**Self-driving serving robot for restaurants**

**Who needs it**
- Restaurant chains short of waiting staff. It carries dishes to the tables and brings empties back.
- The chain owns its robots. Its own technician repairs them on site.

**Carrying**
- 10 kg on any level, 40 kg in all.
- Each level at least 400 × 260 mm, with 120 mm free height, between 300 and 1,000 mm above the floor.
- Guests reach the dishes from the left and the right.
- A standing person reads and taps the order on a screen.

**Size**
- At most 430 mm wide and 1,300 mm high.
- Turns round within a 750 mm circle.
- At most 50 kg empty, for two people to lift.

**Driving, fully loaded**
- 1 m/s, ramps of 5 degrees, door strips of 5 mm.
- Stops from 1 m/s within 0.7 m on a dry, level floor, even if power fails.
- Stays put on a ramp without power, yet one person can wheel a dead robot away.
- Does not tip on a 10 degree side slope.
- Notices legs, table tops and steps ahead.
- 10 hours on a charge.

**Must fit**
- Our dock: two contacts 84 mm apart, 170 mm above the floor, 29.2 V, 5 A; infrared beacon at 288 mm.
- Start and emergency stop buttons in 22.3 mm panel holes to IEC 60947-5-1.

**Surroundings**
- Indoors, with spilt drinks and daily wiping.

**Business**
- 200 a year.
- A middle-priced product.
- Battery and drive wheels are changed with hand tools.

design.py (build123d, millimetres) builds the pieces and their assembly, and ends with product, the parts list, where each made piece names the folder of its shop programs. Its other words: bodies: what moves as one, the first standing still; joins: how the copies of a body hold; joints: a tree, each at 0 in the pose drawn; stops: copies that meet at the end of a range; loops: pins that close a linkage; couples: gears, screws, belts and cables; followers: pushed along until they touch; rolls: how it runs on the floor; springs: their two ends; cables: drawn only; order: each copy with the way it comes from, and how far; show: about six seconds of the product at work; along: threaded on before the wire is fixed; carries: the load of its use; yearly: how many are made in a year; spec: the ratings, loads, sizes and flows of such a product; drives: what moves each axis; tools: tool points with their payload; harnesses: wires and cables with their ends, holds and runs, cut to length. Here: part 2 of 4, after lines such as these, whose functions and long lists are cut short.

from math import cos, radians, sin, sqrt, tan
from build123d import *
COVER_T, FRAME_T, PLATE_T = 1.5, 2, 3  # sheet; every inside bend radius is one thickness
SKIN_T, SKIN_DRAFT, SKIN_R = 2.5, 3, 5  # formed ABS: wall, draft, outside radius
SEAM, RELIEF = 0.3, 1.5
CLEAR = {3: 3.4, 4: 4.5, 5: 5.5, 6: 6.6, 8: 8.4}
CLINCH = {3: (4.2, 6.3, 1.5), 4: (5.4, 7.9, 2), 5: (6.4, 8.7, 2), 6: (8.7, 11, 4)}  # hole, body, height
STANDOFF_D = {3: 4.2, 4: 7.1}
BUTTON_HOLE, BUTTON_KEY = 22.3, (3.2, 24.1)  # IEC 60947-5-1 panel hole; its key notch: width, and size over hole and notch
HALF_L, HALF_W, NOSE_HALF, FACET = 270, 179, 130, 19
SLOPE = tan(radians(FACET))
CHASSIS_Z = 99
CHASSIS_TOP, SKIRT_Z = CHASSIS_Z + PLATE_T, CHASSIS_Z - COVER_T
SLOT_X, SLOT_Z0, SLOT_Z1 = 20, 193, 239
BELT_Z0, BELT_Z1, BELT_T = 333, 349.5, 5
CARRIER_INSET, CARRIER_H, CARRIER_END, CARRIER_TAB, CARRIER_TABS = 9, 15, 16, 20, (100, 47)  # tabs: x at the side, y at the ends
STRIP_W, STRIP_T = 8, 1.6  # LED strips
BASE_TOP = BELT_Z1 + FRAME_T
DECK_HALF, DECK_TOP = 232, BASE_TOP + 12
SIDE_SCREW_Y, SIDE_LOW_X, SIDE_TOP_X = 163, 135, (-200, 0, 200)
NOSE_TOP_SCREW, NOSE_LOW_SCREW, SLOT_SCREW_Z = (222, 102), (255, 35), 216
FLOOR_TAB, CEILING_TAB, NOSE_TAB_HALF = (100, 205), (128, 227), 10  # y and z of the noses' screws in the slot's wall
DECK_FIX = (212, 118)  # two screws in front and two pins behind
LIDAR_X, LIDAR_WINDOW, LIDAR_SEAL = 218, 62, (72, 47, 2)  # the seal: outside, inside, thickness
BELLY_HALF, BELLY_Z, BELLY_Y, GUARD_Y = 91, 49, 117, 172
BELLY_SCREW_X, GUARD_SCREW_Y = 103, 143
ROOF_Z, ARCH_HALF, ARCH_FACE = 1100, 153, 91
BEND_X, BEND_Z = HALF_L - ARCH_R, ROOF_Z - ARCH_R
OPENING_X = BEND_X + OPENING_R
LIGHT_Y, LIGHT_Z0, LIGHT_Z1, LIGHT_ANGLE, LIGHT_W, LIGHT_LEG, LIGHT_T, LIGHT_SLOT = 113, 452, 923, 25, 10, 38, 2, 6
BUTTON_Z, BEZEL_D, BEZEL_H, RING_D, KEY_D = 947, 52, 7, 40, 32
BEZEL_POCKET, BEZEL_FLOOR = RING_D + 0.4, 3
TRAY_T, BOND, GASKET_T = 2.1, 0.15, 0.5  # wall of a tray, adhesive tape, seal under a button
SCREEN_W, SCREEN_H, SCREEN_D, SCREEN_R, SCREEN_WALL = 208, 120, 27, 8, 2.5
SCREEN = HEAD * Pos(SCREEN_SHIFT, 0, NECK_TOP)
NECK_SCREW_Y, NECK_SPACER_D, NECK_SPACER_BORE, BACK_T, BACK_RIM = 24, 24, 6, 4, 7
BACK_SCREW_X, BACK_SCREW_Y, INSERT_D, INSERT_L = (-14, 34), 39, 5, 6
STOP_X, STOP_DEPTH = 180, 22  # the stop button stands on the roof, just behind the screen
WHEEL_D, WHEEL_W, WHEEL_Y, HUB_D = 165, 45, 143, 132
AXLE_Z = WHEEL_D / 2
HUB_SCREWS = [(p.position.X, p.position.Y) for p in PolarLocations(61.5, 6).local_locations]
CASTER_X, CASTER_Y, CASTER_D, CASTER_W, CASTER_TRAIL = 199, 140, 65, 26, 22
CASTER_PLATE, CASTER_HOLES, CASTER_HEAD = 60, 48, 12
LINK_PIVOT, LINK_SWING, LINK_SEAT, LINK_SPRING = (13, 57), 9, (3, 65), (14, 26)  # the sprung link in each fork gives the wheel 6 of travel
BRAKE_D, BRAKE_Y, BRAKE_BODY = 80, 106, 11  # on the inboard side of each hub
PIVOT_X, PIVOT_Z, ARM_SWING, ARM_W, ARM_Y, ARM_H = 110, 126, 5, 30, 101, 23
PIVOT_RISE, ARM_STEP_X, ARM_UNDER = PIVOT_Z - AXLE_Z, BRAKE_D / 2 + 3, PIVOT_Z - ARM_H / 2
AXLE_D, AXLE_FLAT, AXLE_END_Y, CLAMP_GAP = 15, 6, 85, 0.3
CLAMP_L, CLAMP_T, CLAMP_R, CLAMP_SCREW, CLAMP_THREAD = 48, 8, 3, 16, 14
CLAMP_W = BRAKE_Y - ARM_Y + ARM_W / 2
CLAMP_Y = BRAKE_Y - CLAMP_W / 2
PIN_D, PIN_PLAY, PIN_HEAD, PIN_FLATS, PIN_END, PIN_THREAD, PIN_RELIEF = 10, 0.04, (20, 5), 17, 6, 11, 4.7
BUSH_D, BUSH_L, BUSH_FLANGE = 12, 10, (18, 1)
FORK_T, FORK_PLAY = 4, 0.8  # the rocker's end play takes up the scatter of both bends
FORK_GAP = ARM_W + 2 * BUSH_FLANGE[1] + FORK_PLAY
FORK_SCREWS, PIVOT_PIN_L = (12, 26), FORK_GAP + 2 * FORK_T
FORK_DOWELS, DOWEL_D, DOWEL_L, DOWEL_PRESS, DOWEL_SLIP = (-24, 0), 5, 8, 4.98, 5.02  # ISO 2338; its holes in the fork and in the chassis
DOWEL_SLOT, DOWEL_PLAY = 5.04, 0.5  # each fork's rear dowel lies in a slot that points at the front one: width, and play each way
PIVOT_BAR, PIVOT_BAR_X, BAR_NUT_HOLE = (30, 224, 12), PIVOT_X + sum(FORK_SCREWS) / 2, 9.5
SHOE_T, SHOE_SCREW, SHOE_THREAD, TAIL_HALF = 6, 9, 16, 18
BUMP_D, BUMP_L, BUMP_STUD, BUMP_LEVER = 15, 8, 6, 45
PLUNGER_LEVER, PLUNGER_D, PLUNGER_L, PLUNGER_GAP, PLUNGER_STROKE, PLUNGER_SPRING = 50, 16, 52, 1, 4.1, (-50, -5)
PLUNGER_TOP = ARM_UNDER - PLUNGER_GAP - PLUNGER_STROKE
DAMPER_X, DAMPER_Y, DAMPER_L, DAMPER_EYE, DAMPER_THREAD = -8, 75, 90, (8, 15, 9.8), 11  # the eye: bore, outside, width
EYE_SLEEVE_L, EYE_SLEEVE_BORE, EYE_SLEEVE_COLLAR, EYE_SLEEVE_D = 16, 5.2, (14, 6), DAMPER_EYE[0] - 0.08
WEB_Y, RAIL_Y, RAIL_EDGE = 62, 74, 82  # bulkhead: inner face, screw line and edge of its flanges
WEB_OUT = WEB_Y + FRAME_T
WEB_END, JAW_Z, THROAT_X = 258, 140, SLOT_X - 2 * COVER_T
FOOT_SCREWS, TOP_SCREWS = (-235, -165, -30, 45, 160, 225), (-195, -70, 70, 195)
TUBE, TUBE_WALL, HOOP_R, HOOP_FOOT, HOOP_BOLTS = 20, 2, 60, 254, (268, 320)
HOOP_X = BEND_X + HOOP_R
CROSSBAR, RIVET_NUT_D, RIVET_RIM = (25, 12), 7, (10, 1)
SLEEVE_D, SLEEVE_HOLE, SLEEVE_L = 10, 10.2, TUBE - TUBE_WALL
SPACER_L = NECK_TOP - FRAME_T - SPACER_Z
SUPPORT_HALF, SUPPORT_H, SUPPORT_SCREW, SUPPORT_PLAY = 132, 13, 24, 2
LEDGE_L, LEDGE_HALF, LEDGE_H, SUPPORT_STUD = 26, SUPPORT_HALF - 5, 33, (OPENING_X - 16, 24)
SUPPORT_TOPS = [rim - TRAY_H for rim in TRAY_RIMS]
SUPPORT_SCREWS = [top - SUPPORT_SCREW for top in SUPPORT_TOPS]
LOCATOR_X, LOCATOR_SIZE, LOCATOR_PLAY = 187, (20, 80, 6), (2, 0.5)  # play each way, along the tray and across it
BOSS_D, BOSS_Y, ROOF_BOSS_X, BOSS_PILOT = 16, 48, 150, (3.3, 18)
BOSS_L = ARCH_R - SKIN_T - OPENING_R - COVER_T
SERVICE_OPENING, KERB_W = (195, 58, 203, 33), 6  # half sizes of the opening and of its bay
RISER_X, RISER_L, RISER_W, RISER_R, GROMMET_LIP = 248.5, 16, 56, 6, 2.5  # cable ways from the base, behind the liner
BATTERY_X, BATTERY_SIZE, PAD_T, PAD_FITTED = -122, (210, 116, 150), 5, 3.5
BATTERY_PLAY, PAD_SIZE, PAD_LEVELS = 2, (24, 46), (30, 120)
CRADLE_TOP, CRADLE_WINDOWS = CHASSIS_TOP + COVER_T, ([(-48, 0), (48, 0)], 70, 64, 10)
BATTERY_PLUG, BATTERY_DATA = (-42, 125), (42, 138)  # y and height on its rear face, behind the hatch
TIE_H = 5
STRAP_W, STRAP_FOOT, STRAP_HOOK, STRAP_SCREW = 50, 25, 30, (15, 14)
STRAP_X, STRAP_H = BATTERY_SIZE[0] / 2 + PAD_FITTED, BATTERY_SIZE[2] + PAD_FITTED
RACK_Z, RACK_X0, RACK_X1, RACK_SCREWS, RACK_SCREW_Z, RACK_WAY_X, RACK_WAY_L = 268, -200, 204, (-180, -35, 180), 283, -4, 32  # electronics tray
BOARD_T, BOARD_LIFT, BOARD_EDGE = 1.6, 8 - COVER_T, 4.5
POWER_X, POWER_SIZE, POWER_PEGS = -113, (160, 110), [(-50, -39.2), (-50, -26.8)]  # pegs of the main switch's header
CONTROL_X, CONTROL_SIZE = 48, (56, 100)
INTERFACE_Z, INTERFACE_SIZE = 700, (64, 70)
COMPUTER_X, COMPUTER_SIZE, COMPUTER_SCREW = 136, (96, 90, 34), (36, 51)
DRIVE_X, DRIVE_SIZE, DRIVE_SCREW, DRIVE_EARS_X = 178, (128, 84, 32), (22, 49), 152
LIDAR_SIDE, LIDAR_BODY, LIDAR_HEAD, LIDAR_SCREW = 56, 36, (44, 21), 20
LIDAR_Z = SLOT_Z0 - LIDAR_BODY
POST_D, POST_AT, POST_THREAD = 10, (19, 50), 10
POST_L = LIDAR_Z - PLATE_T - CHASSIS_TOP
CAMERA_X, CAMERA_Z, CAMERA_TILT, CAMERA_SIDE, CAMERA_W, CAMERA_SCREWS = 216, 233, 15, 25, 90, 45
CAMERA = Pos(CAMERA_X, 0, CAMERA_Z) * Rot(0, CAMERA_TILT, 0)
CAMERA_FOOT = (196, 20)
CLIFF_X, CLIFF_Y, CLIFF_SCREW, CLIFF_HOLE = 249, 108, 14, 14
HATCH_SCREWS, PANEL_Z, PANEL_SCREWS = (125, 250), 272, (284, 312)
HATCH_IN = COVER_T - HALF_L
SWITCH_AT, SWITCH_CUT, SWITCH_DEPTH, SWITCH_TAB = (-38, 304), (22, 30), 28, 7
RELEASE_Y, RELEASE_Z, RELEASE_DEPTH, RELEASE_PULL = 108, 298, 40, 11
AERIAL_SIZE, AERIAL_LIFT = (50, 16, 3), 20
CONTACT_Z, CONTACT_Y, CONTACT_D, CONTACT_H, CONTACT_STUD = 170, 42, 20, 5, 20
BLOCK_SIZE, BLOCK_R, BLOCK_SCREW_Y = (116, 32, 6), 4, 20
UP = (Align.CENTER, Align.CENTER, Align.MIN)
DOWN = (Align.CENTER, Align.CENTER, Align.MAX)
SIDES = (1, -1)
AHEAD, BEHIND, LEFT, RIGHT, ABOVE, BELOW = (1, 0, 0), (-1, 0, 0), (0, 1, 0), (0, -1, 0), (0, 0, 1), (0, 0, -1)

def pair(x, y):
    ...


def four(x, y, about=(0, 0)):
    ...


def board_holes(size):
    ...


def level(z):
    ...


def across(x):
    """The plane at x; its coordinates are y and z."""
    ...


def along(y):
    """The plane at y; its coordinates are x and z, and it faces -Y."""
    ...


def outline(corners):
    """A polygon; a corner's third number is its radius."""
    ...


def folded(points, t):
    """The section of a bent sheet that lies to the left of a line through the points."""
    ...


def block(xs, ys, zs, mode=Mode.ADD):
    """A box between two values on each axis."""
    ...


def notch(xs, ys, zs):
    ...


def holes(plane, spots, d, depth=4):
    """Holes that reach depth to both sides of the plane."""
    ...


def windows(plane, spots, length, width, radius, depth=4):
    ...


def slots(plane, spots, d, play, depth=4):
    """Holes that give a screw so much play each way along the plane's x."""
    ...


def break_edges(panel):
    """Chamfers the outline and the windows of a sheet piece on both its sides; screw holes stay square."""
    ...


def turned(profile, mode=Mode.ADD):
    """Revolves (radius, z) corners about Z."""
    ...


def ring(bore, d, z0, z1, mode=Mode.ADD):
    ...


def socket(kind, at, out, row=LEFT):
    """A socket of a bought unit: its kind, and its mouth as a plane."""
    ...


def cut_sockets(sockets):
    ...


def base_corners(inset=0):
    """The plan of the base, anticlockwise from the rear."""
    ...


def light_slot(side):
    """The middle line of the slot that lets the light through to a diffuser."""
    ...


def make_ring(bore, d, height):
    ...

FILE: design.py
# ---- Suspension
def make_left_rocker():
    """Drawn about the wheel's axle: the damper's thread above it, the pivot ahead, and a pad for the front caster's shoe under the far end."""
    sole, half, pad = CLAMP_GAP - AXLE_FLAT, CLAMP_L / 2, CHASSIS_Z + SHOE_T - AXLE_Z
    low, high, heel, toe = PIVOT_RISE - ARM_H / 2, PIVOT_RISE + ARM_H / 2, CASTER_X - TAIL_HALF, CASTER_X + TAIL_HALF
    with BuildPart() as rocker:
        with BuildSketch(along(0)):
            add(outline([(-half, sole, 2), (half, sole, 2), (half, low, 7), (heel, low, 7), (heel, pad, 1), (toe, pad, 1), (toe, high, 10), (-half, high, 10)]))
            Circle(AXLE_D / 2, mode=Mode.SUBTRACT)
            Rectangle(AXLE_D, AXLE_D, align=(Align.CENTER, Align.MAX), mode=Mode.SUBTRACT)
        extrude(amount=ARM_W / 2, both=True)
        notch((-half, ARM_STEP_X), (BRAKE_Y - ARM_Y, ARM_W / 2), (sole, high))  # room for the brake
        with Locations(*[Plane((PIVOT_X, s * ARM_W / 2, PIVOT_RISE), z_dir=(0, s, 0)) for s in SIDES]):
            CounterSinkHole(BUSH_D / 2, BUSH_D / 2 + 0.5, ARM_W, 90)
        for middle, spread, z, depth in ((0, CLAMP_SCREW, sole, CLAMP_THREAD), (CASTER_X, SHOE_SCREW, pad, SHOE_THREAD)):
            with Locations(*[(middle + s * spread, CLAMP_Y - ARM_Y, z) for s in SIDES]):
                Cylinder(3, depth, align=UP, mode=Mode.SUBTRACT)
                Cylinder(2.5, depth + 3, align=UP, mode=Mode.SUBTRACT)
        holes(along(-ARM_W / 2), [(DAMPER_X, PIVOT_RISE)], 5, DAMPER_THREAD)
        holes(along(-ARM_W / 2), [(DAMPER_X, PIVOT_RISE)], 4.2, DAMPER_THREAD + 3)
    return rocker.part


def make_right_rocker():
    return mirror(make_left_rocker(), Plane.XZ)


def make_axle_clamp():
    """Bears on the axle's flat and takes the torque of motor and brake."""
    with BuildPart() as clamp:
        with BuildSketch():
            RectangleRounded(CLAMP_L, CLAMP_W, CLAMP_R)
        extrude(amount=-CLAMP_T)
        holes(level(0), [(s * CLAMP_SCREW, 0) for s in SIDES], CLEAR[6], CLAMP_T)
    return clamp.part


def make_caster_shoe(tapped=True):
    """Reaches out from the rocker's end over the front caster; drawn about the swivel axis."""
    half, inner = CASTER_PLATE / 2, ARM_Y - ARM_W / 2 - CASTER_Y
    with BuildPart() as shoe:
        side = [(TAIL_HALF, inner, 4), (half, -half - 4, 6), (half, half, 6)]
        extrude(outline(side + [(-x, y, r) for x, y, r in side[::-1]]), SHOE_T)
        holes(level(0), [(s * SHOE_SCREW, CLAMP_Y - CASTER_Y) for s in SIDES], CLEAR[6], SHOE_T)
        if tapped:
            holes(level(0), four(CASTER_HOLES / 2, CASTER_HOLES / 2), 6, SHOE_T)
    return shoe.part


def make_pivot_fork(bored=True):
    """Its bore and its two dowel holes are reamed in one jig, which sets the wheel straight."""
    half, rise, start, end = FORK_GAP / 2 + FORK_T, PIVOT_Z - CHASSIS_TOP, FORK_DOWELS[0] - 8, FORK_SCREWS[1] + 10
    with BuildPart() as fork:
        extrude(across(start) * folded([(-half, rise + 13), (-half, 0), (half, 0), (half, rise + 13)], FORK_T), end - start)
        extrude(along(0) * outline([(start, 0), (end, 0), (end, 18, 3), (12, rise + 13, 10), (-12, rise + 13, 10), (start, 18, 3)]), half, both=True, mode=Mode.INTERSECT)
        holes(level(0), [(x, 0) for x in FORK_SCREWS], CLINCH[6][0])
        if bored:
            holes(along(0), [(0, rise)], PIN_D, half)
            holes(level(0), [(x, 0) for x in FORK_DOWELS], DOWEL_PRESS)
    return fork.part


def make_pivot_bar():
    """Ties both pivot forks together under the chassis, so that the wheels' loads do not bend the plate."""
    with BuildPart() as bar:
        Box(*PIVOT_BAR)
        holes(level(0), [(x - PIVOT_BAR_X, y) for x, y in FORK_BOLTS], CLEAR[6], PIVOT_BAR[2])
        holes(level(0), [(x - PIVOT_BAR_X, y) for x, y in DRIVE_BOLTS[2:]], BAR_NUT_HOLE, PIVOT_BAR[2])  # round two nuts of the servo drive
    return bar.part


def make_pivot_pin():
    """Head below z = 0, a plain shank through the fork, and an M6 end whose nut draws a washer onto the shoulder."""
    head, high, r, length = PIN_HEAD[0] / 2, PIN_HEAD[1], (PIN_D - PIN_PLAY) / 2, PIVOT_PIN_L
    thread, end = PIN_END / 2, length + PIN_THREAD
    with BuildPart() as pin:
        turned([(0, -high), (head, -high), (head, 0), (r, 0), (r, length - 0.3), (r - 0.3, length), (PIN_RELIEF / 2, length),
                (PIN_RELIEF / 2, length + 2), (thread, length + 2), (thread, end - 0.7), (thread - 0.7, end), (0, end)])
        for s in SIDES:
            notch((-head, head), (s * PIN_FLATS / 2, s * head), (-high, 0))
    return pin.part


def make_pivot_bush():
    with BuildPart() as bush:
        ring(PIN_D + 0.04, BUSH_D, -BUSH_L, 0)
        ring(PIN_D + 0.04, BUSH_FLANGE[0], 0, BUSH_FLANGE[1])
    return bush.part


def make_bump_stop():
    """A rubber buffer on the chassis; it ends the rocker's swing on a crest."""
    with BuildPart() as stop:
        Cylinder(BUMP_D / 2, BUMP_L, align=UP)
        Cylinder(2, BUMP_STUD, align=DOWN)
    return stop.part


def make_plunger_body():
    """Threaded all along and set by two nuts; its top, z = 0, ends the rocker's swing in a hollow."""
    r, floor = PLUNGER_D / 2, PLUNGER_SPRING[0]
    with BuildPart() as body:
        turned([(0, -PLUNGER_L), (r, -PLUNGER_L), (r, 0), (4.05, 0), (4.05, -2), (6.3, -2), (6.3, floor), (0, floor)])
    return body.part


def make_plunger_pin():
    with BuildPart() as pin:
        turned([(0, PLUNGER_SPRING[1]), (6.2, PLUNGER_SPRING[1]), (6.2, -2), (4, -2), (4, PLUNGER_STROKE, 1.5), (0, PLUNGER_STROKE)])
    return pin.part


def damper_eye(z):
    bore, d, width = DAMPER_EYE
    with Locations(along(0).location * Pos(0, z)):
        Cylinder(d / 2, width)
    holes(along(0), [(0, z)], bore, width)


def make_damper_body():
    """Hangs from the bulkhead; z = 0 is the rod's eye at mid stroke."""
    with BuildPart() as body:
        turned([(3.05, 24), (7.5, 24), (7.5, DAMPER_L - 9, 2), (4, DAMPER_L - 9), (4, DAMPER_L - 5), (0, DAMPER_L - 5), (0, 70), (3.05, 70)])
        damper_eye(DAMPER_L)
    return body.part


def make_damper_rod():
    with BuildPart() as rod:
        ring(0, 6, 5, 55)
        damper_eye(0)
    return rod.part


def make_damper_sleeve():
    """An M5 screw clamps it by its collar; a damper's eye turns on it."""
    with BuildPart() as sleeve:
        ring(EYE_SLEEVE_BORE, EYE_SLEEVE_COLLAR[0], 0, EYE_SLEEVE_COLLAR[1])
        ring(EYE_SLEEVE_BORE, EYE_SLEEVE_D, 0, EYE_SLEEVE_L)
    return sleeve.part


# ---- Frame
CASTER_BOLTS = [spot for centre in four(CASTER_X, CASTER_Y) for spot in four(CASTER_HOLES / 2, CASTER_HOLES / 2, centre)]
FORK_BOLTS, DOWELS = ([(PIVOT_X + x, s * ARM_Y) for s in SIDES for x in row] for row in (FORK_SCREWS, FORK_DOWELS))
REAR_DOWELS, FRONT_DOWELS = (pair(PIVOT_X + x, ARM_Y) for x in FORK_DOWELS)
BUMP_BOLTS, PLUNGERS = pair(PIVOT_X + BUMP_LEVER, CLAMP_Y), pair(PIVOT_X - PLUNGER_LEVER, ARM_Y)
DAMPER_FOOT, DAMPER_HEAD = (DAMPER_X, PIVOT_Z), (DAMPER_X, PIVOT_Z + DAMPER_L)
STRAP_BOLTS = four(STRAP_X + STRAP_SCREW[0], STRAP_SCREW[1], (BATTERY_X, 0))
DRIVE_BOLTS = four(*DRIVE_SCREW, (DRIVE_EARS_X, 0))
CLIFF_BOLTS = [(CLIFF_X, s * CLIFF_Y + k * CLIFF_SCREW) for s in SIDES for k in SIDES]
GUARD_BOLTS, SKIRT_BOLTS = four(BELLY_SCREW_X, GUARD_SCREW_Y), four(SIDE_LOW_X, SIDE_SCREW_Y)
POSTS = four(*POST_AT, (LIDAR_X, 0))
FOOT_HOLES = (*FOOT_SCREWS, -BELLY_SCREW_X, BELLY_SCREW_X)
HANGERS = [*((x, s * SIDE_SCREW_Y) for s in SIDES for x in SIDE_TOP_X), *pair(*NOSE_TOP_SCREW)]
TAB_BOLTS = [(s * y, z) for y, z in (FLOOR_TAB, CEILING_TAB) for s in SIDES]
LEG_BOLTS = [(s * HOOP_X, z) for s in SIDES for z in HOOP_BOLTS]
BOARD_BOLTS = [(centre + x, y) for centre, size in ((POWER_X, POWER_SIZE), (CONTROL_X, CONTROL_SIZE)) for x, y in board_holes(size)]
COMPUTER_BOLTS = four(*COMPUTER_SCREW, (COMPUTER_X, 0))


def make_chassis_plate(brushed=True, machined=True):
    bay, lane, wheel = BELLY_HALF - 1, RAIL_EDGE + 2, WHEEL_Y - WHEEL_W / 2 - 3
    rear, front = -BRAKE_D / 2 - 7, BRAKE_D / 2 + 1
    heel, toe = CASTER_X - CASTER_PLATE / 2 - 6, CASTER_X + CASTER_PLATE / 2 + 7
    with BuildPart() as plate:
        extrude(level(CHASSIS_Z) * outline([(*c, 4) for c in base_corners(5)]), PLATE_T)
        drive_bay = [(-bay, HALF_W), (-bay, wheel, 3), (rear, wheel, 3), (rear, lane, 5), (front, lane, 5), (front, wheel, 3), (bay, wheel, 3), (bay, HALF_W)]
        caster_bay = [(heel, HALF_W), (heel, lane, 10), (toe, lane, 10), (toe, HALF_W)]
        for s in SIDES:
            for opening in (drive_bay, caster_bay):
                extrude(level(CHASSIS_Z) * outline([(c[0], s * c[1], *c[2:]) for c in opening]), PLATE_T, mode=Mode.SUBTRACT)
        face = level(CHASSIS_Z)
        windows(face, [(53, 0)], 74, 112, 10)  # motor cables
        if brushed:
            break_edges(plate)
        for size, spots in ((6, CASTER_BOLTS[8:]), (5, STRAP_BOLTS), (4, DRIVE_BOLTS + GUARD_BOLTS + SKIRT_BOLTS + BUMP_BOLTS), (3, CLIFF_BOLTS)):
            holes(face, spots, CLINCH[size][0])
        holes(face, [spot for x in FOOT_HOLES for spot in pair(x, RAIL_Y)], CLEAR[6])  # wide for M5: the electronics tray spaces the bulkheads
        holes(face, FORK_BOLTS, CLEAR[6])
        holes(face, PLUNGERS, PLUNGER_D + 0.2)
        if machined:  # the hole places a pivot fork, and the slot sets it straight
            holes(face, FRONT_DOWELS, DOWEL_SLIP)
            slots(face, REAR_DOWELS, DOWEL_SLOT, DOWEL_PLAY)
        holes(face, POSTS, CLEAR[4])
        holes(face, pair(*NOSE_LOW_SCREW), CLEAR[5])
        holes(face, pair(CLIFF_X, CLIFF_Y), CLIFF_HOLE)
    return plate.part


def make_left_bulkhead():
    """A C-shaped girder: its lower jaw stiffens the chassis, its upper jaw carries the column over the lidar slot."""
    zone = 2 * FRAME_T + 2
    low, high, rear, throat = CHASSIS_TOP + zone, BELT_Z1 - zone, HATCH_IN + zone, THROAT_X - zone
    hatch_low, hatch_high, jaw = HATCH_SCREWS[0] - 17, PANEL_SCREWS[1] + 10, SLOT_Z1 + 4
    web = along(WEB_OUT)
    with BuildPart() as bulkhead:
        extrude(web * outline([(rear, low), (238, low), (238, JAW_Z - 15, 4), (100, JAW_Z, 20), (throat + 35, JAW_Z, 20), (throat, JAW_Z + 35, 20), (throat, jaw, 8), (WEB_END, jaw, 3),
                               (WEB_END, high, 3), (-WEB_END, high, 3), (-WEB_END, hatch_high + 6), (rear, hatch_high)]), FRAME_T)
        rails = [(RAIL_EDGE, BELT_Z1), (WEB_Y, BELT_Z1), (WEB_Y, CHASSIS_TOP), (RAIL_EDGE, CHASSIS_TOP)]
        extrude(across(0) * folded([*rails[:2], (WEB_Y, high - 2)], FRAME_T), HOOP_X - TUBE, both=True)
        extrude(across(-HOOP_X) * folded([(WEB_Y, low + 2), *rails[2:]], FRAME_T), HOOP_X + 238)
        extrude(level(hatch_low) * folded([(HATCH_IN, RAIL_EDGE), (HATCH_IN, WEB_Y), (rear + 2, WEB_Y)], FRAME_T), hatch_high - hatch_low)
        extrude(level(SLOT_SCREW_Z) * folded([(throat - 2, WEB_Y), (THROAT_X, WEB_Y), (THROAT_X, RAIL_EDGE)], FRAME_T), 15, both=True)
        windows(web, [(-160, 190)], 110, 100, 15)
        windows(web, [(x, 313) for x in (-150, 150)], 110, 26, 12)
        for z, xs in ((CHASSIS_TOP, FOOT_HOLES), (BELT_Z1, TOP_SCREWS)):
            holes(level(z), [(x, RAIL_Y) for x in xs], CLINCH[5][0])
        holes(across(HATCH_IN), [(RAIL_Y, z) for z in HATCH_SCREWS + PANEL_SCREWS], CLINCH[4][0])
        holes(across(THROAT_X), [(RAIL_Y, SLOT_SCREW_Z)], CLINCH[4][0])
        holes(web, LEG_BOLTS, CLINCH[6][0])
        holes(web, [DAMPER_HEAD], CLINCH[5][0])
        holes(web, [(x, RACK_SCREW_Z) for x in RACK_SCREWS], CLEAR[4])
    return bulkhead.part


def make_right_bulkhead():
    return mirror(make_left_bulkhead(), Plane.XZ)


def service_opening(grow=0):
    """The opening over the boards, with a bay over the camera's screws."""
    x, y, bay_x, bay_y = (size + grow for size in SERVICE_OPENING)
    half = [(bay_x, bay_y, 3), (x, bay_y, 3), (x, y, 10 + grow), (-x, y, 10 + grow)]
    return outline(half + [(c[0], -c[1], c[2]) for c in half[::-1]])


def make_spill_kerb():
    """A foam dam that keeps what is spilt under the deck away from the boards."""
    with BuildPart() as kerb:
        extrude(service_opening(KERB_W) - service_opening(), PAD_T)
    return kerb.part


def make_riser_seal():
    """A foam dam under each foot of the arch. It rings the cable way and grips both hoop legs, so that spills run off over the frame's edge."""
    front, side = HALF_L - 2 * SKIN_T, ARCH_HALF - 2 * SKIN_T
    half = [(front, ARCH_FACE, 5), (front - (side - ARCH_FACE) * SLOPE, side, 2), (DECK_HALF + 0.5, side, 2)]
    with BuildPart() as seal:
        extrude(outline(half + [(x, -y, r) for x, y, r in half[::-1]]), PAD_T)
        windows(level(0), [(RISER_X, 0)], RISER_L + 2 * GROMMET_LIP, RISER_W + 2 * GROMMET_LIP, RISER_R + GROMMET_LIP, PAD_T)
        windows(level(0), pair(HOOP_X, RAIL_Y), TUBE - 0.6, TUBE - 0.6, 0.5, PAD_T)
    return seal.part


def make_upper_frame(brushed=True):
    face = level(BELT_Z1)
    with BuildPart() as frame:
        extrude(face * outline([(*c, 2 * BELT_T) for c in base_corners()]), FRAME_T)
        extrude(face * service_opening(), FRAME_T, mode=Mode.SUBTRACT)
        windows(face, [(s * RISER_X, 0) for s in SIDES], RISER_L, RISER_W, RISER_R)
        windows(face, four(HOOP_X, RAIL_Y), TUBE + 2, TUBE + 2, 1)
        holes(face, [spot for x in TOP_SCREWS for spot in pair(x, RAIL_Y)], CLEAR[6])
        holes(face, HANGERS, CLEAR[4])
        holes(face, four(*DECK_FIX), STANDOFF_D[4])
        if brushed:
            break_edges(frame)
    return frame.part


def make_hoop():
    """Two uprights and a roof rail in one bent square tube."""
    with BuildPart() as hoop:
        for size, mode in ((TUBE, Mode.ADD), (TUBE - 2 * TUBE_WALL, Mode.SUBTRACT)):
            with BuildSketch(along(0)):
                with Locations((0, BEND_Z / 2)):
                    for r, cut in ((HOOP_R + size / 2, Mode.ADD), (HOOP_R - size / 2, Mode.SUBTRACT)):
                        RectangleRounded(2 * (BEND_X + r), BEND_Z + 2 * r, r, mode=cut)
            extrude(amount=size / 2, both=True, mode=mode)
        split(bisect_by=level(HOOP_FOOT))
        holes(along(0), LEG_BOLTS, CLEAR[6], TUBE)
        holes(along(TUBE / 2), LEG_BOLTS, SLEEVE_HOLE)
        holes(across(0), [(0, z) for z in SUPPORT_SCREWS], RIVET_NUT_D, HOOP_X)
    return hoop.part


def make_hoop_sleeve():
    """Carries a bolt's load across the hollow of the tube."""
    return make_ring(CLEAR[6], SLEEVE_D, SLEEVE_L)


def make_crossbar():
    """A flat bar between the hoops, tapped for the neck's bolts."""
    with BuildPart() as bar:
        Box(CROSSBAR[0], 2 * WEB_OUT, CROSSBAR[1])
        holes(level(0), pair(0, NECK_SCREW_Y), 5, CROSSBAR[1])
    return bar.part


def make_shelf_ledge():
    """An angle, screwed through the liner to both uprights before the shelf goes in; z = 0 is the top of the shelf support."""
    with BuildPart() as ledge:
        extrude(along(0) * folded([(OPENING_X, -LEDGE_H), (OPENING_X, -FRAME_T), (OPENING_X - LEDGE_L, -FRAME_T)], FRAME_T), LEDGE_HALF, both=True)
        for s in SIDES:  # the leg tapers toward both ends
            corner = [(s * (RAIL_Y + 10), -LEDGE_H), (s * LEDGE_HALF, -LEDGE_H), (s * LEDGE_HALF, -SUPPORT_H)]
            extrude(across(OPENING_X) * outline(corner), FRAME_T, both=True, mode=Mode.SUBTRACT)
        holes(across(OPENING_X), [(s * y, -SUPPORT_SCREW) for s in SIDES for y in (RAIL_Y, BOSS_Y)], CLEAR[5])
        slots(level(0), pair(*SUPPORT_STUD), CLEAR[4], SUPPORT_PLAY)
    return ledge.part


def make_shelf_support(brushed=True):
    """Two rails and their crosspieces from one sheet, nearly as wide as the tray. It lies on two ledges, whose slots take up the arch's scatter, and ties the front uprights to the rear ones."""
    with BuildPart() as support:
        section = [(SUPPORT_HALF, -SUPPORT_H), (SUPPORT_HALF, 0), (-SUPPORT_HALF, 0), (-SUPPORT_HALF, -SUPPORT_H)]
        extrude(across(0) * folded(section, FRAME_T), OPENING_X - SUPPORT_PLAY, both=True)
        windows(level(0), [(k * 120, 0) for k in (-1, 0, 1)], 80, 170, 12)
        windows(level(0), [(s * LOCATOR_X, 0) for s in SIDES], *(size + 2 * play for size, play in zip(LOCATOR_SIZE, LOCATOR_PLAY)), 2)
        holes(level(0), four(*SUPPORT_STUD), 4)
        if brushed:
            break_edges(support)
    return support.part


def make_tray_locator():
    """Solvent welded under a tray, of the same ABS. Two drop into the shelf support, and the tray lifts out without a tool."""
    with BuildPart() as locator:
        with BuildSketch():
            RectangleRounded(*LOCATOR_SIZE[:2], 5)
        extrude(amount=LOCATOR_SIZE[2])
    return locator.part


def make_cover_boss():
    """Bonded into a cover; a screw from inside the arch draws it onto the liner."""
    with BuildPart() as boss:
        Cylinder(BOSS_D / 2, BOSS_L, align=DOWN)
        r, depth = BOSS_PILOT[0] / 2, BOSS_PILOT[1]
        turned([(0, 0), (r, 0), (r, 1 - depth), (0, -depth)], Mode.SUBTRACT)
    return boss.part


def make_neck_spacer():
    return make_ring(NECK_SPACER_BORE, NECK_SPACER_D, SPACER_L)


# ---- Electrics
BATTERY_SOCKETS = {"supply": socket("XT60", (-BATTERY_SIZE[0] / 2 - 2, *BATTERY_PLUG), BEHIND), "data": socket("JST PH 2", (-BATTERY_SIZE[0] / 2, *BATTERY_DATA), BEHIND)}
STOP_SOCKETS = {"contacts": socket("JST PH 4", (-9, 0, 5 - STOP_DEPTH), BEHIND)}

DRIVE_SOCKETS = {name: socket(kind, (-DRIVE_SIZE[0] / 2, y, z), BEHIND) for name, kind, y, z in (
    ("left", "Mini-Fit 2x5", 28, 10), ("right", "Mini-Fit 2x5", -28, 10), ("supply", "XT60", -13, 24), ("CAN", "JST PH 4", 13, 22))}
COMPUTER_SOCKETS = {
    **{name: socket(kind, (8 - COMPUTER_SIZE[0] / 2, y, COMPUTER_SIZE[2]), ABOVE) for name, kind, y in (
        ("supply", "JST XH 2", 36), ("serial", "JST PH 3", -18), ("lidar", "JST PH 4", -36))},
    **{name: socket(kind, (COMPUTER_SIZE[0] / 2, y, z), AHEAD) for name, kind, y, z in (
        ("camera", "USB-A", 28, 12), ("head", "USB-A", 22, 26), ("display", "USB-A", 0, 26), ("aerial", "SMA", -20, 27))}}
CAMERA_SOCKETS = {"data": socket("USB-C", (0, -30, CAMERA_SIDE / 2), ABOVE)}


def make_battery():
    with BuildPart() as battery:
        Box(*BATTERY_SIZE, align=UP)
        fillet(battery.edges(), 4)
        with Locations(BATTERY_SOCKETS["supply"][1]):
            Box(26, 12, 2, align=DOWN)
        cut_sockets(BATTERY_SOCKETS)
        x = -BATTERY_SIZE[0] / 2
        extrude(along(BATTERY_PLUG[0]) * folded([(x, 100), (x - 10, 90), (x - 10, 30), (x, 20)], 1.5), 10, both=True)  # pull loop
    return battery.part


def make_battery_cradle():
    """A channel that guides the battery in from the rear; the straps' screws hold it."""
    half = BATTERY_SIZE[1] / 2 + BATTERY_PLAY + COVER_T - SEAM
    with BuildPart() as cradle:
        extrude(across(0) * folded([(-half, 24), (-half, 0), (half, 0), (half, 24)], COVER_T), BATTERY_SIZE[0] / 2, both=True)
        Box(2 * (STRAP_X + STRAP_FOOT), STRAP_W, COVER_T, align=UP)
        windows(level(0), *CRADLE_WINDOWS)
        holes(level(0), four(STRAP_X + STRAP_SCREW[0], STRAP_SCREW[1]), CLEAR[5])
    return cradle.part


def make_battery_pad():
    """Closed-cell foam on the straps, drawn free; it is squeezed by 30% when the rear strap goes on."""
    with BuildPart() as pad:
        with BuildSketch():
            RectangleRounded(*PAD_SIZE, 3)
        extrude(amount=PAD_T)
    return pad.part


def make_battery_strap():
    """Hooks over one end of the battery, which slides in clear under the flared tip; the slots suit it to the pack's length."""
    with BuildPart() as strap:
        section = [(-STRAP_HOOK - 12, STRAP_H + 4), (-STRAP_HOOK, STRAP_H), (0, STRAP_H), (0, 0), (STRAP_FOOT, 0)]
        extrude(along(0) * folded(section, FRAME_T), STRAP_W / 2, both=True)
        slots(level(0), pair(*STRAP_SCREW), CLEAR[5], BATTERY_PLAY)
    return strap.part


def make_electronics_tray():
    face, top = level(RACK_Z), RACK_SCREW_Z + 8
    with BuildPart() as tray:
        extrude(across(RACK_X0) * folded([(-WEB_Y, top), (-WEB_Y, RACK_Z), (WEB_Y, RACK_Z), (WEB_Y, top)], COVER_T), RACK_X1 - RACK_X0)
        windows(face, [(RACK_WAY_X, 0)], RACK_WAY_L, RISER_W, RISER_R)
        holes(face, BOARD_BOLTS, STANDOFF_D[3])
        holes(face, COMPUTER_BOLTS + pair(*CAMERA_FOOT), CLINCH[3][0])
        holes(along(0), [(x, RACK_SCREW_Z) for x in RACK_SCREWS], CLINCH[4][0], WEB_Y)
    return tray.part


def bare_board(size, pegs=()):
    with BuildPart() as board:
        Box(*size, BOARD_T, align=UP)
        holes(level(0), board_holes(size), 3.2)
        if pegs:
            holes(level(0), pegs, 3)
    return board.part


def make_power_board():
    return bare_board(POWER_SIZE, POWER_PEGS)


def make_control_board():
    return bare_board(CONTROL_SIZE)


def make_interface_board():
    return bare_board(INTERFACE_SIZE)


def make_computer():
    length, width, height = COMPUTER_SIZE
    with BuildPart() as computer:
        Box(length, width, height, align=UP)
        fillet(computer.edges().filter_by(Axis.Z), 3)
        Box(length - 12, 2 * COMPUTER_SCREW[1] + 10, 2, align=UP)
        holes(level(0), four(*COMPUTER_SCREW), CLEAR[3])
        with Locations((-3, 0, height)), GridLocations(6, 0, 7, 1):
            Box(3, width, 6, align=DOWN, mode=Mode.SUBTRACT)
        cut_sockets(COMPUTER_SOCKETS)
    return computer.part


def make_servo_drive():
    length, width, height = DRIVE_SIZE
    with BuildPart() as drive:
        Box(length, width, height, align=UP)
        fillet(drive.edges().filter_by(Axis.X).group_by(Axis.Z)[-1], 3)
        with Locations((DRIVE_EARS_X - DRIVE_X, 0)):
            Box(2 * DRIVE_SCREW[0] + 16, 2 * DRIVE_SCREW[1] + 12, 2, align=UP)
        holes(level(0), [(x - DRIVE_X, y) for x, y in DRIVE_BOLTS], CLEAR[4])
        with Locations((26, 0, height)), GridLocations(7, 0, 9, 1):
            Box(3.5, width, 6, align=DOWN, mode=Mode.SUBTRACT)
        cut_sockets(DRIVE_SOCKETS)
    return drive.part


def make_lidar():
    r, top = LIDAR_HEAD[0] / 2, LIDAR_BODY + LIDAR_HEAD[1]
    with BuildPart() as lidar:
        with BuildSketch():
            RectangleRounded(LIDAR_SIDE, LIDAR_SIDE, 3)
        extrude(amount=LIDAR_BODY)
        turned([(0, LIDAR_BODY), (r - 3, LIDAR_BODY), (r - 3, top - 7), (r, top - 6), (r, top, 2), (0, top)])
        holes(level(0), four(LIDAR_SCREW, LIDAR_SCREW), 3, 8)
    return lidar.part


def make_lidar_plate():
    with BuildPart() as plate:
        with BuildSketch():
            RectangleRounded(LIDAR_SIDE, 2 * POST_AT[1] + 16, 5)
        extrude(amount=PLATE_T)
        holes(level(0), four(LIDAR_SCREW, LIDAR_SCREW), CLEAR[3])
        holes(level(0), four(*POST_AT), CLEAR[4])
    return plate.part


def make_lidar_post():
    with BuildPart() as post:
        Cylinder(POST_D / 2, POST_L, align=UP)
        for z in (0, POST_L):
            holes(level(z), [(0, 0)], 4, POST_THREAD)
            holes(level(z), [(0, 0)], 3.3, POST_THREAD + 3)
    return post.part


def make_depth_camera():
    half = CAMERA_SIDE / 2
    with BuildPart() as camera:
        with BuildSketch(across(-half)):
            RectangleRounded(CAMERA_W, CAMERA_SIDE, 10)
        extrude(amount=CAMERA_SIDE)
        holes(across(half), [(y, 0) for y in (-30, -12, 12, 30)], 10, 1)
        holes(across(-half), [(s * CAMERA_SCREWS / 2, 0) for s in SIDES], 3, 7)
        cut_sockets(CAMERA_SOCKETS)
    return camera.part


def make_camera_bracket():
    back, top = Plane((CAMERA * Pos(-CAMERA_SIDE / 2, 0, 0)) * Plane.YZ.location), RACK_Z + COVER_T
    tip, knee = back.from_local_coords((0, -8)), back.origin.X + (top - back.origin.Z) * tan(radians(CAMERA_TILT))
    with BuildPart() as bracket:
        section = [(tip.X, tip.Z), (knee + COVER_T * tan(radians(CAMERA_TILT)), top + COVER_T), (CAMERA_FOOT[0] - 7, top + COVER_T)]
        extrude(along(0) * folded(section, COVER_T), CAMERA_SCREWS / 2 + 8, both=True)
        holes(level(top), pair(*CAMERA_FOOT), CLEAR[3])
        holes(back, [(s * CAMERA_SCREWS / 2, 0) for s in SIDES], CLEAR[3])
    return bracket.part


def make_cliff_sensor():
    with BuildPart() as sensor:
        Box(16, 18, 14, align=UP)
        with BuildSketch():
            SlotCenterToCenter(2 * CLIFF_SCREW, 9, rotation=90)
        extrude(amount=2)
        Cylinder(CLIFF_HOLE / 2 - 1, PLATE_T, align=DOWN)
        holes(level(0), pair(0, CLIFF_SCREW), CLEAR[3])
    return sensor.part


def make_contact_block():
    """Insulates the dock contacts from the hatch."""
    with BuildPart() as plate:
        with BuildSketch():
            RectangleRounded(*BLOCK_SIZE[:2], BLOCK_R)
        extrude(amount=-BLOCK_SIZE[2])
        holes(level(0), [(s * CONTACT_Y, 0) for s in SIDES], CLEAR[5], BLOCK_SIZE[2])
        holes(level(0), [(s * BLOCK_SCREW_Y, 0) for s in SIDES], CLEAR[3], BLOCK_SIZE[2])
    return plate.part


def make_dock_contact():
    """A brass pad with an M5 stud, which points up from z = 0."""
    with BuildPart() as contact:
        turned([(0, -CONTACT_H), (CONTACT_D / 2, -CONTACT_H), (CONTACT_D / 2, 0), (2.5, 0), (2.5, CONTACT_STUD - 0.6), (1.9, CONTACT_STUD), (0, CONTACT_STUD)])
    return contact.part


def make_panel_unit(head, high, thread, depth):
    """A round panel part: its head stands on z = 0, its threaded body behind."""
    with BuildPart() as unit:
        turned([(0, -depth), (thread / 2, -depth), (thread / 2, 0), (head / 2, 0), (head / 2, high, 0.8), (0, high)])
    return unit.part


def make_release_sleeve():
    """The panel end of a Bowden cable; its ball detent keeps the knob out until it is pushed home."""
    with BuildPart() as sleeve:
        add(make_panel_unit(16, 3, 12, RELEASE_DEPTH))
        holes(level(0), [(0, 0)], 6.1, RELEASE_DEPTH - 8)
    return sleeve.part


def make_release_knob():
    with BuildPart() as knob:
        turned([(0, 10 - RELEASE_DEPTH), (3, 10 - RELEASE_DEPTH), (3, 3), (5, 3), (5, 12, 3), (14, 12, 1.5), (14, 17, 2), (0, 17)])
    return knob.part


def make_charge_socket():
    """Its contacts are sleeves, sunk in the insulator."""
    with BuildPart() as inlet:
        add(make_panel_unit(20, 4, 16, 14))
        ring(11, 13.5, -5, 4, Mode.SUBTRACT)
        holes(level(4), [(-3, 0), (3, 0)], 2.6, 9)
    return inlet.part


def make_start_button():
    with BuildPart() as button:
        add(make_panel_unit(RING_D, 1.5, 22, 18))
        Cylinder(KEY_D / 2, BEZEL_H - BEZEL_FLOOR, align=UP)
    return button.part


def make_stop_button():
    with BuildPart() as button:
        add(make_panel_unit(36, 6, 22, STOP_DEPTH))
        holes(level(6), [(0, 0)], 14.2, 10)
        with Locations((-11, 0, -GASKET_T)):
            Cylinder(BUTTON_KEY[0] / 2 - 0.2, SKIN_T, align=DOWN)  # lug against turning
        with Locations(STOP_SOCKETS["contacts"][1]):
            Box(14, 10, 3, align=UP, mode=Mode.SUBTRACT)
        cut_sockets(STOP_SOCKETS)
    return button.part


def make_stop_cap():
    with BuildPart() as cap:
        turned([(0, 0), (7, 0), (7, 11), (19, 11), (19, 21, 6), (0, 21)])
    return cap.part


def make_main_switch():
    """A rocker switch that snaps into its panel by two sprung wings."""
    end = SWITCH_CUT[1] / 2
    with BuildPart() as switch:
        Box(SWITCH_CUT[1] + 3, SWITCH_CUT[0] + 3, 2, align=UP)
        with BuildSketch():
            RectangleRounded(*SWITCH_CUT[::-1], 1)
        extrude(amount=-20)
        extrude(along(0) * outline([(-12, 2), (12, 2), (12, 7), (0, 3.5), (-12, 3)]), 8, both=True)
        for s in SIDES:
            block((s * SWITCH_TAB - 0.4, s * SWITCH_TAB + 0.4), (-3.15, 3.15), (-SWITCH_DEPTH, -20))  # IEC 61210 tabs 6.3 x 0.8
            notch((s * (end - 2.5), s * (end - 1)), (-SWITCH_CUT[0], SWITCH_CUT[0]), (-15, 0))
            notch((s * (end - 1), s * end), (-SWITCH_CUT[0], SWITCH_CUT[0]), (-0.4, 0))
            extrude(along(0) * outline([(s * end, -COVER_T), (s * (end + 0.6), -COVER_T), (s * end, -7)]), 5, both=True)
    return switch.part


def make_speaker():
    with BuildPart() as speaker:
        turned([(0, 3), (19, 1), (19, 0), (23, 0), (23, 4), (12, 9), (12, 15), (0, 15)])
    return speaker.part


def make_belt_light():
    """Stuck round the belt carriers, its LEDs outward."""
    inset = CARRIER_INSET - STRIP_T
    with BuildPart() as strip:
        extrude(level((BELT_Z0 + BELT_Z1 - STRIP_W) / 2) * folded([(inset - HALF_L, -3), *base_corners(inset), (inset - HALF_L, 3)], STRIP_T), STRIP_W)
    return strip.part


def make_column_light():
    """Stuck on the liner behind the whole of a light slot, legs included, its LEDs forward; x runs toward the rim."""
    _, low, high, tip = light_slot(1)
    half, leg, rise, w = (high.Z - low.Z) / 2, tip.Y - high.Y + 2, tan(radians(LIGHT_ANGLE)), STRIP_W / 2
    skew = w / cos(radians(LIGHT_ANGLE))
    top = [(x, half + x * rise + k * skew) for x, k in ((-w, 1), (leg, 1), (leg, -1), (w, -1))]
    with BuildPart() as strip:
        extrude(outline(top + [(x, -y) for x, y in top[::-1]]), STRIP_T)
    return strip.part


def make_slab(length, width, height):
    with BuildPart() as slab:
        Box(length, width, height, align=UP)
    return slab.part


def make_aerial_block():
    """Holds the aerial off the metal liner, close behind the column's plastic cover."""
    return make_slab(*AERIAL_SIZE[:2], AERIAL_LIFT)


def make_edge_grommet(length, t):
    with BuildPart() as grommet:
        for z, lip, height in ((-1, GROMMET_LIP, 1), (0, 0, t), (t, GROMMET_LIP, 1)):
            with BuildSketch(level(z)):
                RectangleRounded(length + 2 * lip, RISER_W + 2 * lip, RISER_R + lip)
            extrude(amount=height)
        windows(level(0), [(0, 0)], length - 3, RISER_W - 3, RISER_R - 1.5)
    return grommet.part


def make_deck_grommet():
    with BuildPart() as grommet:
        turned([(2, -2), (3.4, -2), (4.3, 0), (STANDOFF_D[4] / 2, 0), (STANDOFF_D[4] / 2, FRAME_T), (5.5, FRAME_T), (5.5, FRAME_T + 2), (2, FRAME_T + 2)])
    return grommet.part


def make_deck_pin():
    with BuildPart() as pin:
        turned([(0, 0), (2.75, 0), (2.75, 0.8), (2, 0.8), (2, 15), (1.2, 16), (0, 16)])
    return pin.part


def make_tie_mount():
    with BuildPart() as mount:
        Box(19, 19, 1.5, align=UP)
        Box(9, 9, TIE_H, align=UP)
        notch((-5, 5), (-2.2, 2.2), (1.5, 3.5))
        notch((-2.2, 2.2), (-5, 5), (1.5, 3.5))
    return mount.part


# ---- Fasteners
def make_screw(d, length, head=None):
    """ISO 7380, or a cylindrical head of (diameter, height)."""
    across_head, high = head or ({3: 5.7, 4: 7.6, 5: 9.5, 6: 10.5}[d], 0.55 * d)
    with BuildPart() as screw:
        crown = (across_head / 2, high, high * (0.2 if head else 0.85))
        turned([(0, -length), (0.38 * d, -length), (d / 2, 0.12 * d - length), (d / 2, 0), (across_head / 2, 0), crown, (0, high)])
        with BuildSketch(level(high)):
            RegularPolygon(0.34 * d, 6)
        extrude(amount=-0.6 * high, mode=Mode.SUBTRACT)
    return screw.part


def make_dowel():
    with BuildPart() as dowel:
        Cylinder(DOWEL_D / 2, DOWEL_L, align=UP)
        chamfer(dowel.edges().filter_by(GeomType.CIRCLE), 0.5)
    return dowel.part


def make_nut(d, flats, height, collar=0):
    with BuildPart() as nut:
        with BuildSketch():
            RegularPolygon(flats / 2, 6, major_radius=False)
        extrude(amount=height)
        Cylinder(flats / 2 - 0.5, height + collar, align=UP)
        holes(level(0), [(0, 0)], d, height + collar)
    return nut.part


def make_press_nut(d):
    hole, body, high = CLINCH[d]
    with BuildPart() as nut:
        turned([(d / 2, -0.9), (hole / 2, -0.9), (hole / 2, 0), (body / 2, 0), (body / 2, high), (d / 2, high)])
    return nut.part


def make_insert():
    with BuildPart() as insert:
        ring(4, INSERT_D, -INSERT_L, 0)
    return insert.part


def make_rivet_nut():
    # The top of its rim is z = 0; without the bulge that setting raises
    with BuildPart() as nut:
        ring(5, RIVET_NUT_D, -10, 0)
        ring(5, RIVET_RIM[0], -RIVET_RIM[1], 0)
    return nut.part


# ---- Dishes that it carries
def make_plate(d):
    r = d / 2
    with BuildPart() as plate:
        turned([(0, 0), (0.5 * r, 0), (0.75 * r, 14, 30), (r, 20), (r, 22), (0.72 * r, 17, 30), (0.5 * r, 6), (0, 6)])
    return plate.part


def make_cup():
    with BuildPart() as cup:
        with Locations((41, 0, 38)):
            Torus(16, 3.5, rotation=(90, 0, 0))
        turned([(0, 0), (28, 0), (37, 16, 25), (39, 74), (36, 74), (35.5, 58), (0, 58)])
    return cup.part


def make_dish(d, height, filled):
    r = d / 2
    with BuildPart() as dish:
        turned([(0, 0), (r - 15, 0), (r, 0.3 * height, 8), (r, height, 1.5), (r - 4, height, 1.5), (r - 4, filled), (0, filled)])
    return dish.part


def make_croissant():
    rolls = [(-58, 0), (-48, 13), (-32, 20), (-12, 25), (12, 25), (32, 20), (48, 13), (58, 0)]
    with BuildPart() as croissant:
        with BuildSketch(level(22)):
            with BuildLine():
                for a, b in zip(rolls, rolls[1:]):
                    SagittaArc(a, b, 3)
                Line(rolls[-1], rolls[0])
            make_face()
        revolve(axis=Axis((0, 0, 22), (1, 0, 0)))
        split(bisect_by=Plane.XY)
    return croissant.part


def make_fruit():
    with BuildPart() as fruit:
        turned([(0, 0), (66, 0), (66, 13), (40, 13), (40, 23), (14, 23), (14, 32), (0, 32)])
        for radius, z, count in ((53, 16, 13), (27, 26, 7), (0, 35, 1)):
            with Locations((0, 0, z)), PolarLocations(radius, count):
                Sphere(11)
    return fruit.part


def make_serving_board():
    half = [(190, 104, 10), (-98, 104, 10), (-112, 22, 15), (-214, 22, 6)]
    with BuildPart() as board:
        extrude(outline(half + [(x, -y, r) for x, y, r in half[::-1]]), 13)
    return board.part


# ---- Where the copies go
TURNS = {AHEAD: Rot(0, 90, 0), BEHIND: Rot(0, -90, 0), LEFT: Rot(-90, 0, 0), RIGHT: Rot(90, 0, 0), ABOVE: Rot(0, 0, 0), BELOW: Rot(180, 0, 0)}


def facing(way, x, y, z):
    """At that point, with the piece's Z turned that way."""
    return Pos(x, y, z) * TURNS[way]


def standing(z, spots):
    return [facing(ABOVE, x, y, z) for x, y in spots]


def hanging(z, spots):
    return [facing(BELOW, x, y, z) for x, y in spots]


def flanking(y, spots, out=1):
    """At (x, z) on the left side, then on the right, facing outward or inward."""
    return [facing((0, s * out, 0), x, s * y, z) for s in SIDES for x, z in spots]


def both_ends(x, y, levels):
    """On the column, then on the rear wall, facing into the arch."""
    return [facing((-e, 0, 0), e * x, s * y, z) for e in SIDES for z in levels for s in SIDES]


HANDS = [Rot(0, 0, 0), Rot(0, 0, 180)]
WHEELS = [hand * facing(LEFT, 0, WHEEL_Y, AXLE_Z) for hand in HANDS]
BEARINGS = [wheel * Pos(0, 0, z) for wheel in WHEELS for z in (-19, 9)]
CASTERS = [Pos(x, y, 0) * HANDS[x < 0] for x, y in four(CASTER_X, CASTER_Y)]
LINER_OUT, SKIN_IN = OPENING_X + COVER_T, HALF_L - SKIN_T
RACK_TOP = RACK_Z + COVER_T
BOARD_Z = RACK_TOP + BOARD_LIFT
COMPUTER_TOP, DRIVE_TOP = RACK_TOP + COMPUTER_SIZE[2], CHASSIS_TOP + DRIVE_SIZE[2]
BATTERY, COMPUTER, DRIVE, DISPLAY = Pos(BATTERY_X, 0, CRADLE_TOP), Pos(COMPUTER_X, 0, RACK_TOP), Pos(DRIVE_X, 0, CHASSIS_TOP), SCREEN * Pos(0, 0, SCREEN_D)
INTERFACE = facing(AHEAD, LINER_OUT + BOARD_LIFT, 0, INTERFACE_Z)
START_BUTTON, STOP_BUTTON = facing(AHEAD, HALF_L + GASKET_T, 0, BUTTON_Z), facing(ABOVE, STOP_X, 0, ROOF_Z + GASKET_T)
CONTACT_BACK, STRAP_FACE = HATCH_IN + BLOCK_SIZE[2], BATTERY_X + STRAP_X + FRAME_T
STRAPS = [Pos(BATTERY_X, 0, CRADLE_TOP) * hand * Pos(STRAP_X, 0, 0) for hand in HANDS]
LOW_FLOOR, MID_FLOOR, TOP_FLOOR = (z + TRAY_T for z in SUPPORT_TOPS)
CUPS, BOWLS, PLATE_AT, PIZZA_AT = [(-101, -83), (-122, 96)], [(-136, 51), (43, 53)], (80, -37), (-22, -13)
COLUMN_TIES, COVER_TIES = ((0, 390), (0, 495), (0, 600), (50, 700), (30, 810), (30, 957)), ((-32, 810), (0, 895))
REAR_TIES, ROOF_TIES, AERIAL_AT, BRAKE_PLUG = range(370, 1010, 127), (-175, -35), (-20, 430), (-50, 40)

PLACES = {
    # Running gear
    "Caster plate": [caster * Pos(0, 0, CHASSIS_Z) for caster in CASTERS],
    "Caster fork": CASTERS,
    "Caster link": CASTERS,
    "Caster spring": [caster * Pos(LINK_SEAT[0], 0, LINK_SEAT[1]) for caster in CASTERS],
    "Caster wheel": [caster * facing(LEFT, -CASTER_TRAIL, 0, CASTER_D / 2) for caster in CASTERS],
    "Caster screw": hanging(CHASSIS_Z - 2.5, CASTER_BOLTS),
    **{f"Motor {part}": WHEELS for part in ("tyre", "drum", "cover", "rotor", "stator", "winding", "sensor board", "axle", "brake", "brake disc", "brake lever")},
    "Motor encoder ring": [wheel * Pos(0, 0, -18) for wheel in WHEELS],
    "Motor bearing inner": BEARINGS,
    "Motor bearing outer": BEARINGS,
    "Motor screw": [wheel * place for wheel in WHEELS for place in hanging(-22, HUB_SCREWS)],
    "Axle clamp": standing(AXLE_Z - AXLE_FLAT, pair(0, CLAMP_Y)),
    "Clamp screw": hanging(AXLE_Z - AXLE_FLAT - CLAMP_T, [(k * CLAMP_SCREW, s * CLAMP_Y) for s in SIDES for k in SIDES]),
    "Caster shoe": [place * hand for place, hand in zip(standing(CHASSIS_Z, pair(CASTER_X, CASTER_Y)), HANDS)],
    "Shoe screw": hanging(CHASSIS_Z, [(CASTER_X + k * SHOE_SCREW, s * CLAMP_Y) for s in SIDES for k in SIDES]),
    "Pivot bush": [facing((0, k, 0), PIVOT_X, s * ARM_Y + k * ARM_W / 2, PIVOT_Z) for s in SIDES for k in SIDES],
    "Pivot fork": standing(CHASSIS_TOP, pair(PIVOT_X, ARM_Y)),
    "Fork dowel": standing(CHASSIS_Z + 0.2, DOWELS),
    "Fork nut": standing(CHASSIS_TOP + FORK_T, FORK_BOLTS),
    "Fork washer": hanging(CHASSIS_Z - PIVOT_BAR[2], FORK_BOLTS),
    "Fork screw": hanging(CHASSIS_Z - PIVOT_BAR[2] - 1.6, FORK_BOLTS),
    "Pivot pin": flanking(ARM_Y + PIVOT_PIN_L / 2, [(PIVOT_X, PIVOT_Z)], -1),
    "Pivot washer": flanking(ARM_Y - PIVOT_PIN_L / 2, [(PIVOT_X, PIVOT_Z)], -1),
    "Pivot nut": flanking(ARM_Y - PIVOT_PIN_L / 2 - 1.6, [(PIVOT_X, PIVOT_Z)], -1),
    "Bump stop": standing(CHASSIS_TOP, BUMP_BOLTS),
    **{f"Plunger {part}": standing(PLUNGER_TOP, PLUNGERS) for part in ("body", "pin")},
    "Plunger spring": standing(PLUNGER_TOP + PLUNGER_SPRING[0], PLUNGERS),
    "Plunger nut": standing(CHASSIS_TOP, PLUNGERS) + hanging(CHASSIS_Z, PLUNGERS),
    **{f"Damper {part}": standing(PIVOT_Z, pair(DAMPER_X, DAMPER_Y)) for part in ("body", "rod")},
    "Damper sleeve": flanking(ARM_Y - ARM_W / 2, [DAMPER_FOOT], -1) + flanking(WEB_OUT, [DAMPER_HEAD]),
    "Damper screw": flanking(ARM_Y - ARM_W / 2 - EYE_SLEEVE_L, [DAMPER_FOOT], -1) + flanking(WEB_OUT + EYE_SLEEVE_L, [DAMPER_HEAD]),
    "Damper nut": flanking(WEB_Y, [DAMPER_HEAD], -1),
    **{f"Release {part}": [facing(BEHIND, -HALF_L, s * RELEASE_Y, RELEASE_Z) for s in SIDES] for part in ("sleeve", "knob")},
    "Release nut": [facing(AHEAD, HATCH_IN, s * RELEASE_Y, RELEASE_Z) for s in SIDES],
    # Frame
    "Chassis nut M6": standing(CHASSIS_TOP, CASTER_BOLTS[8:]),
    "Chassis nut M5": hanging(CHASSIS_Z, STRAP_BOLTS),
    "Chassis nut M4": standing(CHASSIS_TOP, GUARD_BOLTS + SKIRT_BOLTS) + hanging(CHASSIS_Z, DRIVE_BOLTS + BUMP_BOLTS),
    "Chassis nut M3": hanging(CHASSIS_Z, CLIFF_BOLTS),
    "Bulkhead nut M6": flanking(WEB_Y, LEG_BOLTS, -1),
    "Bulkhead nut M5": [place for s in SIDES for place in (*standing(CHASSIS_TOP + FRAME_T, [(x, s * RAIL_Y) for x in FOOT_HOLES]),
                                                           *hanging(BELT_Z1 - FRAME_T, [(x, s * RAIL_Y) for x in TOP_SCREWS]))],
    "Bulkhead nut M4": [place for s in SIDES for place in (*(facing(AHEAD, HATCH_IN + FRAME_T, s * RAIL_Y, z) for z in HATCH_SCREWS + PANEL_SCREWS),
                                                           facing(BEHIND, THROAT_X - FRAME_T, s * RAIL_Y, SLOT_SCREW_Z))],
    "Foot screw": hanging(CHASSIS_Z, [spot for x in FOOT_SCREWS for spot in pair(x, RAIL_Y)]),
    "Frame screw": standing(BASE_TOP, [spot for x in TOP_SCREWS for spot in pair(x, RAIL_Y)]),
    "Belly screw": hanging(SKIRT_Z, four(BELLY_SCREW_X, RAIL_Y)),
    "Wheel guard": HANDS,
    "Guard screw": hanging(SKIRT_Z, GUARD_BOLTS),
    # Base covers
    "Skirt screw": hanging(SKIRT_Z, SKIRT_BOLTS),
    "Nose nut": standing(CHASSIS_TOP + COVER_T, pair(*NOSE_LOW_SCREW)),
    "Nose screw": hanging(CHASSIS_Z, pair(*NOSE_LOW_SCREW)),
    "Slot screw": [facing(AHEAD, THROAT_X + COVER_T, s * RAIL_Y, SLOT_SCREW_Z) for s in SIDES],
    "Tab nut": [facing(BEHIND, THROAT_X, *spot) for spot in TAB_BOLTS],
    "Tab screw": [facing(AHEAD, SLOT_X, *spot) for spot in TAB_BOLTS],
    "Cover standoff": standing(BELT_Z0 - COVER_T, HANGERS),
    "Hanger screw": standing(BASE_TOP, HANGERS),
    "Hatch screw": [facing(BEHIND, -HALF_L, s * RAIL_Y, z) for s in SIDES for z in HATCH_SCREWS],
    "Panel screw": [facing(BEHIND, -HALF_L, s * RAIL_Y, z) for s in SIDES for z in PANEL_SCREWS],
    "Belt carrier": HANDS,
    "Deck standoff": standing(BELT_Z1, pair(*DECK_FIX)),
    "Deck screw": standing(DECK_TOP, pair(*DECK_FIX)),
    "Deck grommet": standing(BELT_Z1, pair(-DECK_FIX[0], DECK_FIX[1])),
    "Deck pin": hanging(DECK_TOP - FRAME_T, pair(-DECK_FIX[0], DECK_FIX[1])),
    "Riser grommet": standing(BELT_Z1, [(s * RISER_X, 0) for s in SIDES]),
    "Riser seal": [Pos(0, 0, BASE_TOP) * hand for hand in HANDS],
    # Electrics in the base
    "Battery strap": STRAPS,
    "Battery pad": [*(strap * facing(BEHIND, 0, 0, z) for strap in STRAPS for z in PAD_LEVELS), STRAPS[1] * facing(BELOW, PAD_SIZE[0] / 2 + 1 - STRAP_HOOK, 0, STRAP_H)],
    "Strap screw": standing(CRADLE_TOP + FRAME_T, STRAP_BOLTS),
    "Drive screw": standing(CHASSIS_TOP + 2, DRIVE_BOLTS),
    "Cliff sensor": standing(CHASSIS_TOP, pair(CLIFF_X, CLIFF_Y)),
    "Cliff screw": standing(CHASSIS_TOP + 2, CLIFF_BOLTS),
    "Lidar post": standing(CHASSIS_TOP, POSTS),
    "Post screw": hanging(CHASSIS_Z, POSTS) + standing(LIDAR_Z, POSTS),
    "Lidar screw": hanging(LIDAR_Z - PLATE_T, four(LIDAR_SCREW, LIDAR_SCREW, (LIDAR_X, 0))),
    "Rack nut M4": flanking(WEB_Y - COVER_T, [(x, RACK_SCREW_Z) for x in RACK_SCREWS], -1),
    "Rack nut M3": hanging(RACK_Z, COMPUTER_BOLTS + pair(*CAMERA_FOOT)),
    "Rack standoff": standing(RACK_Z, BOARD_BOLTS),
    "Rack screw": flanking(WEB_OUT, [(x, RACK_SCREW_Z) for x in RACK_SCREWS]),
    "Board screw": standing(BOARD_Z + BOARD_T, BOARD_BOLTS),
    "Computer screw": standing(RACK_TOP + 2, COMPUTER_BOLTS),
    "Bracket screw": standing(RACK_TOP + COVER_T, pair(*CAMERA_FOOT)),
    "Camera screw": [CAMERA * facing(BEHIND, -CAMERA_SIDE / 2 - COVER_T, s * CAMERA_SCREWS / 2, 0) for s in SIDES],
    "Dock contact": [facing(AHEAD, HATCH_IN, s * CONTACT_Y, CONTACT_Z) for s in SIDES],
    "Contact nut": [facing(AHEAD, CONTACT_BACK, s * CONTACT_Y, CONTACT_Z) for s in SIDES],
    "Terminal nut": [facing(AHEAD, CONTACT_BACK + 5.5, s * CONTACT_Y, CONTACT_Z) for s in SIDES],
    "Block screw": [facing(BEHIND, -HALF_L, s * BLOCK_SCREW_Y, CONTACT_Z) for s in SIDES],
    "Block nut": [facing(AHEAD, CONTACT_BACK, s * BLOCK_SCREW_Y, CONTACT_Z) for s in SIDES],
